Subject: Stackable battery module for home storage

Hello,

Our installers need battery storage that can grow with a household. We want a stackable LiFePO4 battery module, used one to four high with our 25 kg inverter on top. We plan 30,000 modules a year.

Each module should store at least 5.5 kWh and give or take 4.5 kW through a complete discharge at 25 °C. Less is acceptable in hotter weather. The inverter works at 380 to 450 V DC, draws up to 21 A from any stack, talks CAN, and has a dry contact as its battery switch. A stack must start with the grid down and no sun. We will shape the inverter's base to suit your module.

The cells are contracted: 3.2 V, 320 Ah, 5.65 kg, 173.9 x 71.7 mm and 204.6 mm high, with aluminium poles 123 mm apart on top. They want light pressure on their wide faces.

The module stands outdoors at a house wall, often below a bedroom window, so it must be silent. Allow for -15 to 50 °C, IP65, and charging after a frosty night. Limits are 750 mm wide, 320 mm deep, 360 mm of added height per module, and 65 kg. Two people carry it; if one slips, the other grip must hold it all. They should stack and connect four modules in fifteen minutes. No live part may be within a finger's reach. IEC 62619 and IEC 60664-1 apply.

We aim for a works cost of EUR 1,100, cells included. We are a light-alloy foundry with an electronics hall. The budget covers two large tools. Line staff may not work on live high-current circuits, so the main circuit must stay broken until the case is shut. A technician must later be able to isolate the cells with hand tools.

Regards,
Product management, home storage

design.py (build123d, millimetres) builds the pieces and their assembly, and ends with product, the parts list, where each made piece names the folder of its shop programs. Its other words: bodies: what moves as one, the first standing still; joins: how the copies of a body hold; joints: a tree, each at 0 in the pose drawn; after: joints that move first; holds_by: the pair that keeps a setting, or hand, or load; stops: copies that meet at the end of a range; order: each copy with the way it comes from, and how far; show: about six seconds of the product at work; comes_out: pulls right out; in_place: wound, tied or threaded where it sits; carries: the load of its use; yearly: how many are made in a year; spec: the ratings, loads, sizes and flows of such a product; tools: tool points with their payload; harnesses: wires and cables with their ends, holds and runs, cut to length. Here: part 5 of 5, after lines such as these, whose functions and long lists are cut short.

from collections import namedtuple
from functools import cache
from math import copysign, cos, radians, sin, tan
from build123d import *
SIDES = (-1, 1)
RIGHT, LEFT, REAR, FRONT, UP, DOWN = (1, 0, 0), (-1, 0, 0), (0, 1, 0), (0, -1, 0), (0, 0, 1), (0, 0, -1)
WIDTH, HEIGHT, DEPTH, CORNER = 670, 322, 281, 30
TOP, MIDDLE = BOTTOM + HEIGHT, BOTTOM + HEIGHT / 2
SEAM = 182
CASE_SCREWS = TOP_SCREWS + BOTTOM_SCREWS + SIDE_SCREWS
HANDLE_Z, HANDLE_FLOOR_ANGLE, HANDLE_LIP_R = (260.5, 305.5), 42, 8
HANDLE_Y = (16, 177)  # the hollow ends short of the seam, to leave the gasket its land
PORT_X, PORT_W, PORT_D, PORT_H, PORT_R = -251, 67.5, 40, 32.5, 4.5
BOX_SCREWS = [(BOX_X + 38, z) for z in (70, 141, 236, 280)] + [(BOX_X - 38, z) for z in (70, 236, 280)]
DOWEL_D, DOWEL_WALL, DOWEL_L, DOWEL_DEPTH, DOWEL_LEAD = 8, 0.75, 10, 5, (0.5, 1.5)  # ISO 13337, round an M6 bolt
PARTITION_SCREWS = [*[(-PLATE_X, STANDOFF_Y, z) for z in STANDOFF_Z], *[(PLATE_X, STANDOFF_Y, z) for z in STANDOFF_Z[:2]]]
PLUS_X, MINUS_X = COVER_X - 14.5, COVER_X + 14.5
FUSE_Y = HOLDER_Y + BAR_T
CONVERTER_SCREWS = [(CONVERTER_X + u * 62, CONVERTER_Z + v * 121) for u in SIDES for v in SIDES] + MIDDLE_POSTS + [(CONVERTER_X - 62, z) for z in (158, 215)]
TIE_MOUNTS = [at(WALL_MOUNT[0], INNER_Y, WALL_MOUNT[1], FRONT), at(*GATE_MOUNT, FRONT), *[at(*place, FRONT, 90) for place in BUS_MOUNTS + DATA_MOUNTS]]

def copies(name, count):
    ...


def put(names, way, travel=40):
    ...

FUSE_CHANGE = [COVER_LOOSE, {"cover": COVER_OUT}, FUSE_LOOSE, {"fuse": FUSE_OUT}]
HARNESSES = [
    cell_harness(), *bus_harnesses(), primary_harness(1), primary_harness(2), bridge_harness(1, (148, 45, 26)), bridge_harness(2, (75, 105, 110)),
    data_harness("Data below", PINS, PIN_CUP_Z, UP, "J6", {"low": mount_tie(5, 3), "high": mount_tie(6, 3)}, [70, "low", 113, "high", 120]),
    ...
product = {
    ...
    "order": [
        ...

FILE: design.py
        {"group": "rear", "steps": [
            {"put": ["Rear housing-1"]}, put("@magnetics", REAR, 80), put(copies("Box screw", len(BOX_SCREWS)), FRONT, 70),
            put("Socket gasket-1", UP), put("@socket", UP, 50), put(copies("Guide pin", 2), UP, 50),
            put("Plug gasket-1", DOWN, 60), put("@plug", DOWN, 60), put(copies("Shoulder screw", 2), DOWN, 60), put("Port seal-1", DOWN),
            put(copies("Bridge pad", 2), FRONT, 60), put("@bridge 1", FRONT, 60), put("@bridge 2", FRONT, 60), put(copies("Bridge screw", 8), FRONT, 70),
            put(copies("Sink sensor", 2) + copies("Tie mount", len(TIE_MOUNTS)), FRONT, 100), put(copies("Sensor screw", 2) + copies("Mount screw", len(TIE_MOUNTS)), FRONT, 100),
            put(copies("Primary lug", 4), FRONT),  # they come through the window on their leads, and are bent over onto the terminals
            put("Bar support-1", FRONT, 60), put("Support screw-1", FRONT, 60),
            put(["Plus bar-1", "Minus bar-1"], FRONT, 70), put(copies("Terminal washer", 8), FRONT), put(copies("Terminal screw", 8), FRONT),
            put(copies("Ceramic pad", 4), FRONT, 60), put(copies("Transistor", 4) + copies("Clamp spacer", 2), FRONT, 60), put("Transistor frame-1", FRONT, 60),
            put(copies("Transistor clamp", 2), FRONT, 60), put(copies("Clamp screw", 2), FRONT, 60),
            put("@converter", FRONT), put(copies("Converter screw", len(CONVERTER_SCREWS)), FRONT, 50),
            put(copies("Bus post", 2), FRONT, 100), put("Contactor-1", FRONT, 100), put(copies("Contactor screw", 2), FRONT, 100),
            put(copies("Pole washer", 2), FRONT, 60), put(copies("Pole screw", 2), FRONT, 60),
            put(copies("Earth washer", 2), FRONT, 100), put(copies("Earth screw", 2), FRONT, 100),
            put(copies("Bus washer", 2), FRONT, 60), put(copies("Bus screw", 2), FRONT, 60), put("Main gasket-1", FRONT)]},
        {"group": "cover", "steps": [{"put": ["Service cover-1"]}, put("Cover gasket-1", FRONT), put(copies("Cover spacer", 6), FRONT)]},
        {"put": ["Front shell-1"]},
        *[{"put": [name], "path": [(-3 * side, 0, 0), (0, SEAM, 0)]} for side, name in zip(SIDES, ("Left handle-1", "Right handle-1"))],  # pressed sideways onto the sealant
        put(copies("Handle screw", 4), REAR, SEAM), put(copies("Stack dowel", 2), REAR, SEAM), put(copies("Foot", 2), DOWN),
        {"put": copies("Floor pad", 3), "path": [(0, 0, 20), (0, SEAM, 0)]}, {"put": copies("Flame barrier", 3), "path": [(0, 0, -20), (0, SEAM, 0)]},
        {"put": ["@stack"], "path": [(0, DOWEL_L, 0), (0, 0, 1), (0, SEAM, 0)]}, put(copies("Stack washer", 4), REAR, SEAM), put(copies("Stack bolt", 4), REAR, SEAM),
        {"put": ["@holder"], "path": [(0, 0, 8), (0, 100, 0)]}, put(copies("Holder screw", 2), REAR, 80),
        {"put": copies("Tab washer", 2), "path": [(0, 0, 5), (0, 100, 0)]}, {"put": copies("Tab bolt", 2), "path": [(0, 0, 20), (0, 100, 0)]},
        put("Partition-1", REAR, 100), put([*copies("Partition screw", len(PARTITION_SCREWS)), *copies("Hanger screw", 2)], REAR),
        put("@rear", REAR, 100), *[put(copies(name, len(CASE_SCREWS)), REAR, 110) for name in ("Sealing washer", "Case screw")],
        put(["Main fuse-1", "Shunt-1"], REAR, 60), put(copies("Fuse washer", 4), REAR, 60), put(copies("Holder nut", 4), REAR, 60),
        put("@cover", REAR), put(copies("Cover screw", 6), REAR),
        put("Vent ring-1", REAR), put("Vent-1", REAR), put(["Port cap-1", "Spigot cap-1"], DOWN),
    ],
    "harnesses": HARNESSES,
    "show": [
        *[{"move": move, "seconds": 0.8} for move in FUSE_CHANGE],
        *[{"move": dict.fromkeys(move, 0), "seconds": 0.8} for move in reversed(FUSE_CHANGE)],
    ],
    "carries": [{"on": ["Front shell-1"], "newtons": 2600}],  # four more modules and the inverter
    "spec": {
        "size": [WIDTH, DEPTH, TOP + PORT_H], "grams": 59000,
        "volts": 400, "amps": 12.5, "watts": 5000, "hz": 0, "ka": 6, "cooling": "AN", "ip": "IP66", "hot": {"Heater-1": 55},  # IP66 when stacked, with the top port covered
        "watts_lost": 440, "run_hours": 1.1,  # at 5 kW: 200 W in the converter, 240 W in the cells, the fuse and the bars
        "mates": [["Cell-1", "prismatic 280"], ["Main fuse-1", "strip fuse 61"], ["Fuse holder-1", "strip holder 61", (PLUS_X, FUSE_Y, MIDDLE), REAR],
                  ["Core half-1", "ETD core 59"], ["Bobbin-1", "ETD bobbin 59"]],
        "swap": {"pull": UP, "grip": "Right handle-1", "release": "screw", "live": False, "tools": True},  # the locking screw is packed with the wall brackets, and isn't drawn
        "loads": [{"on": name, "newtons": 1200, "way": UP, "at": (side * (WIDTH / 2 - 15), sum(HANDLE_Y) / 2, HANDLE_Z[1])}
                  for side, name in zip(SIDES, ("Left handle-1", "Right handle-1"))],
    },
}
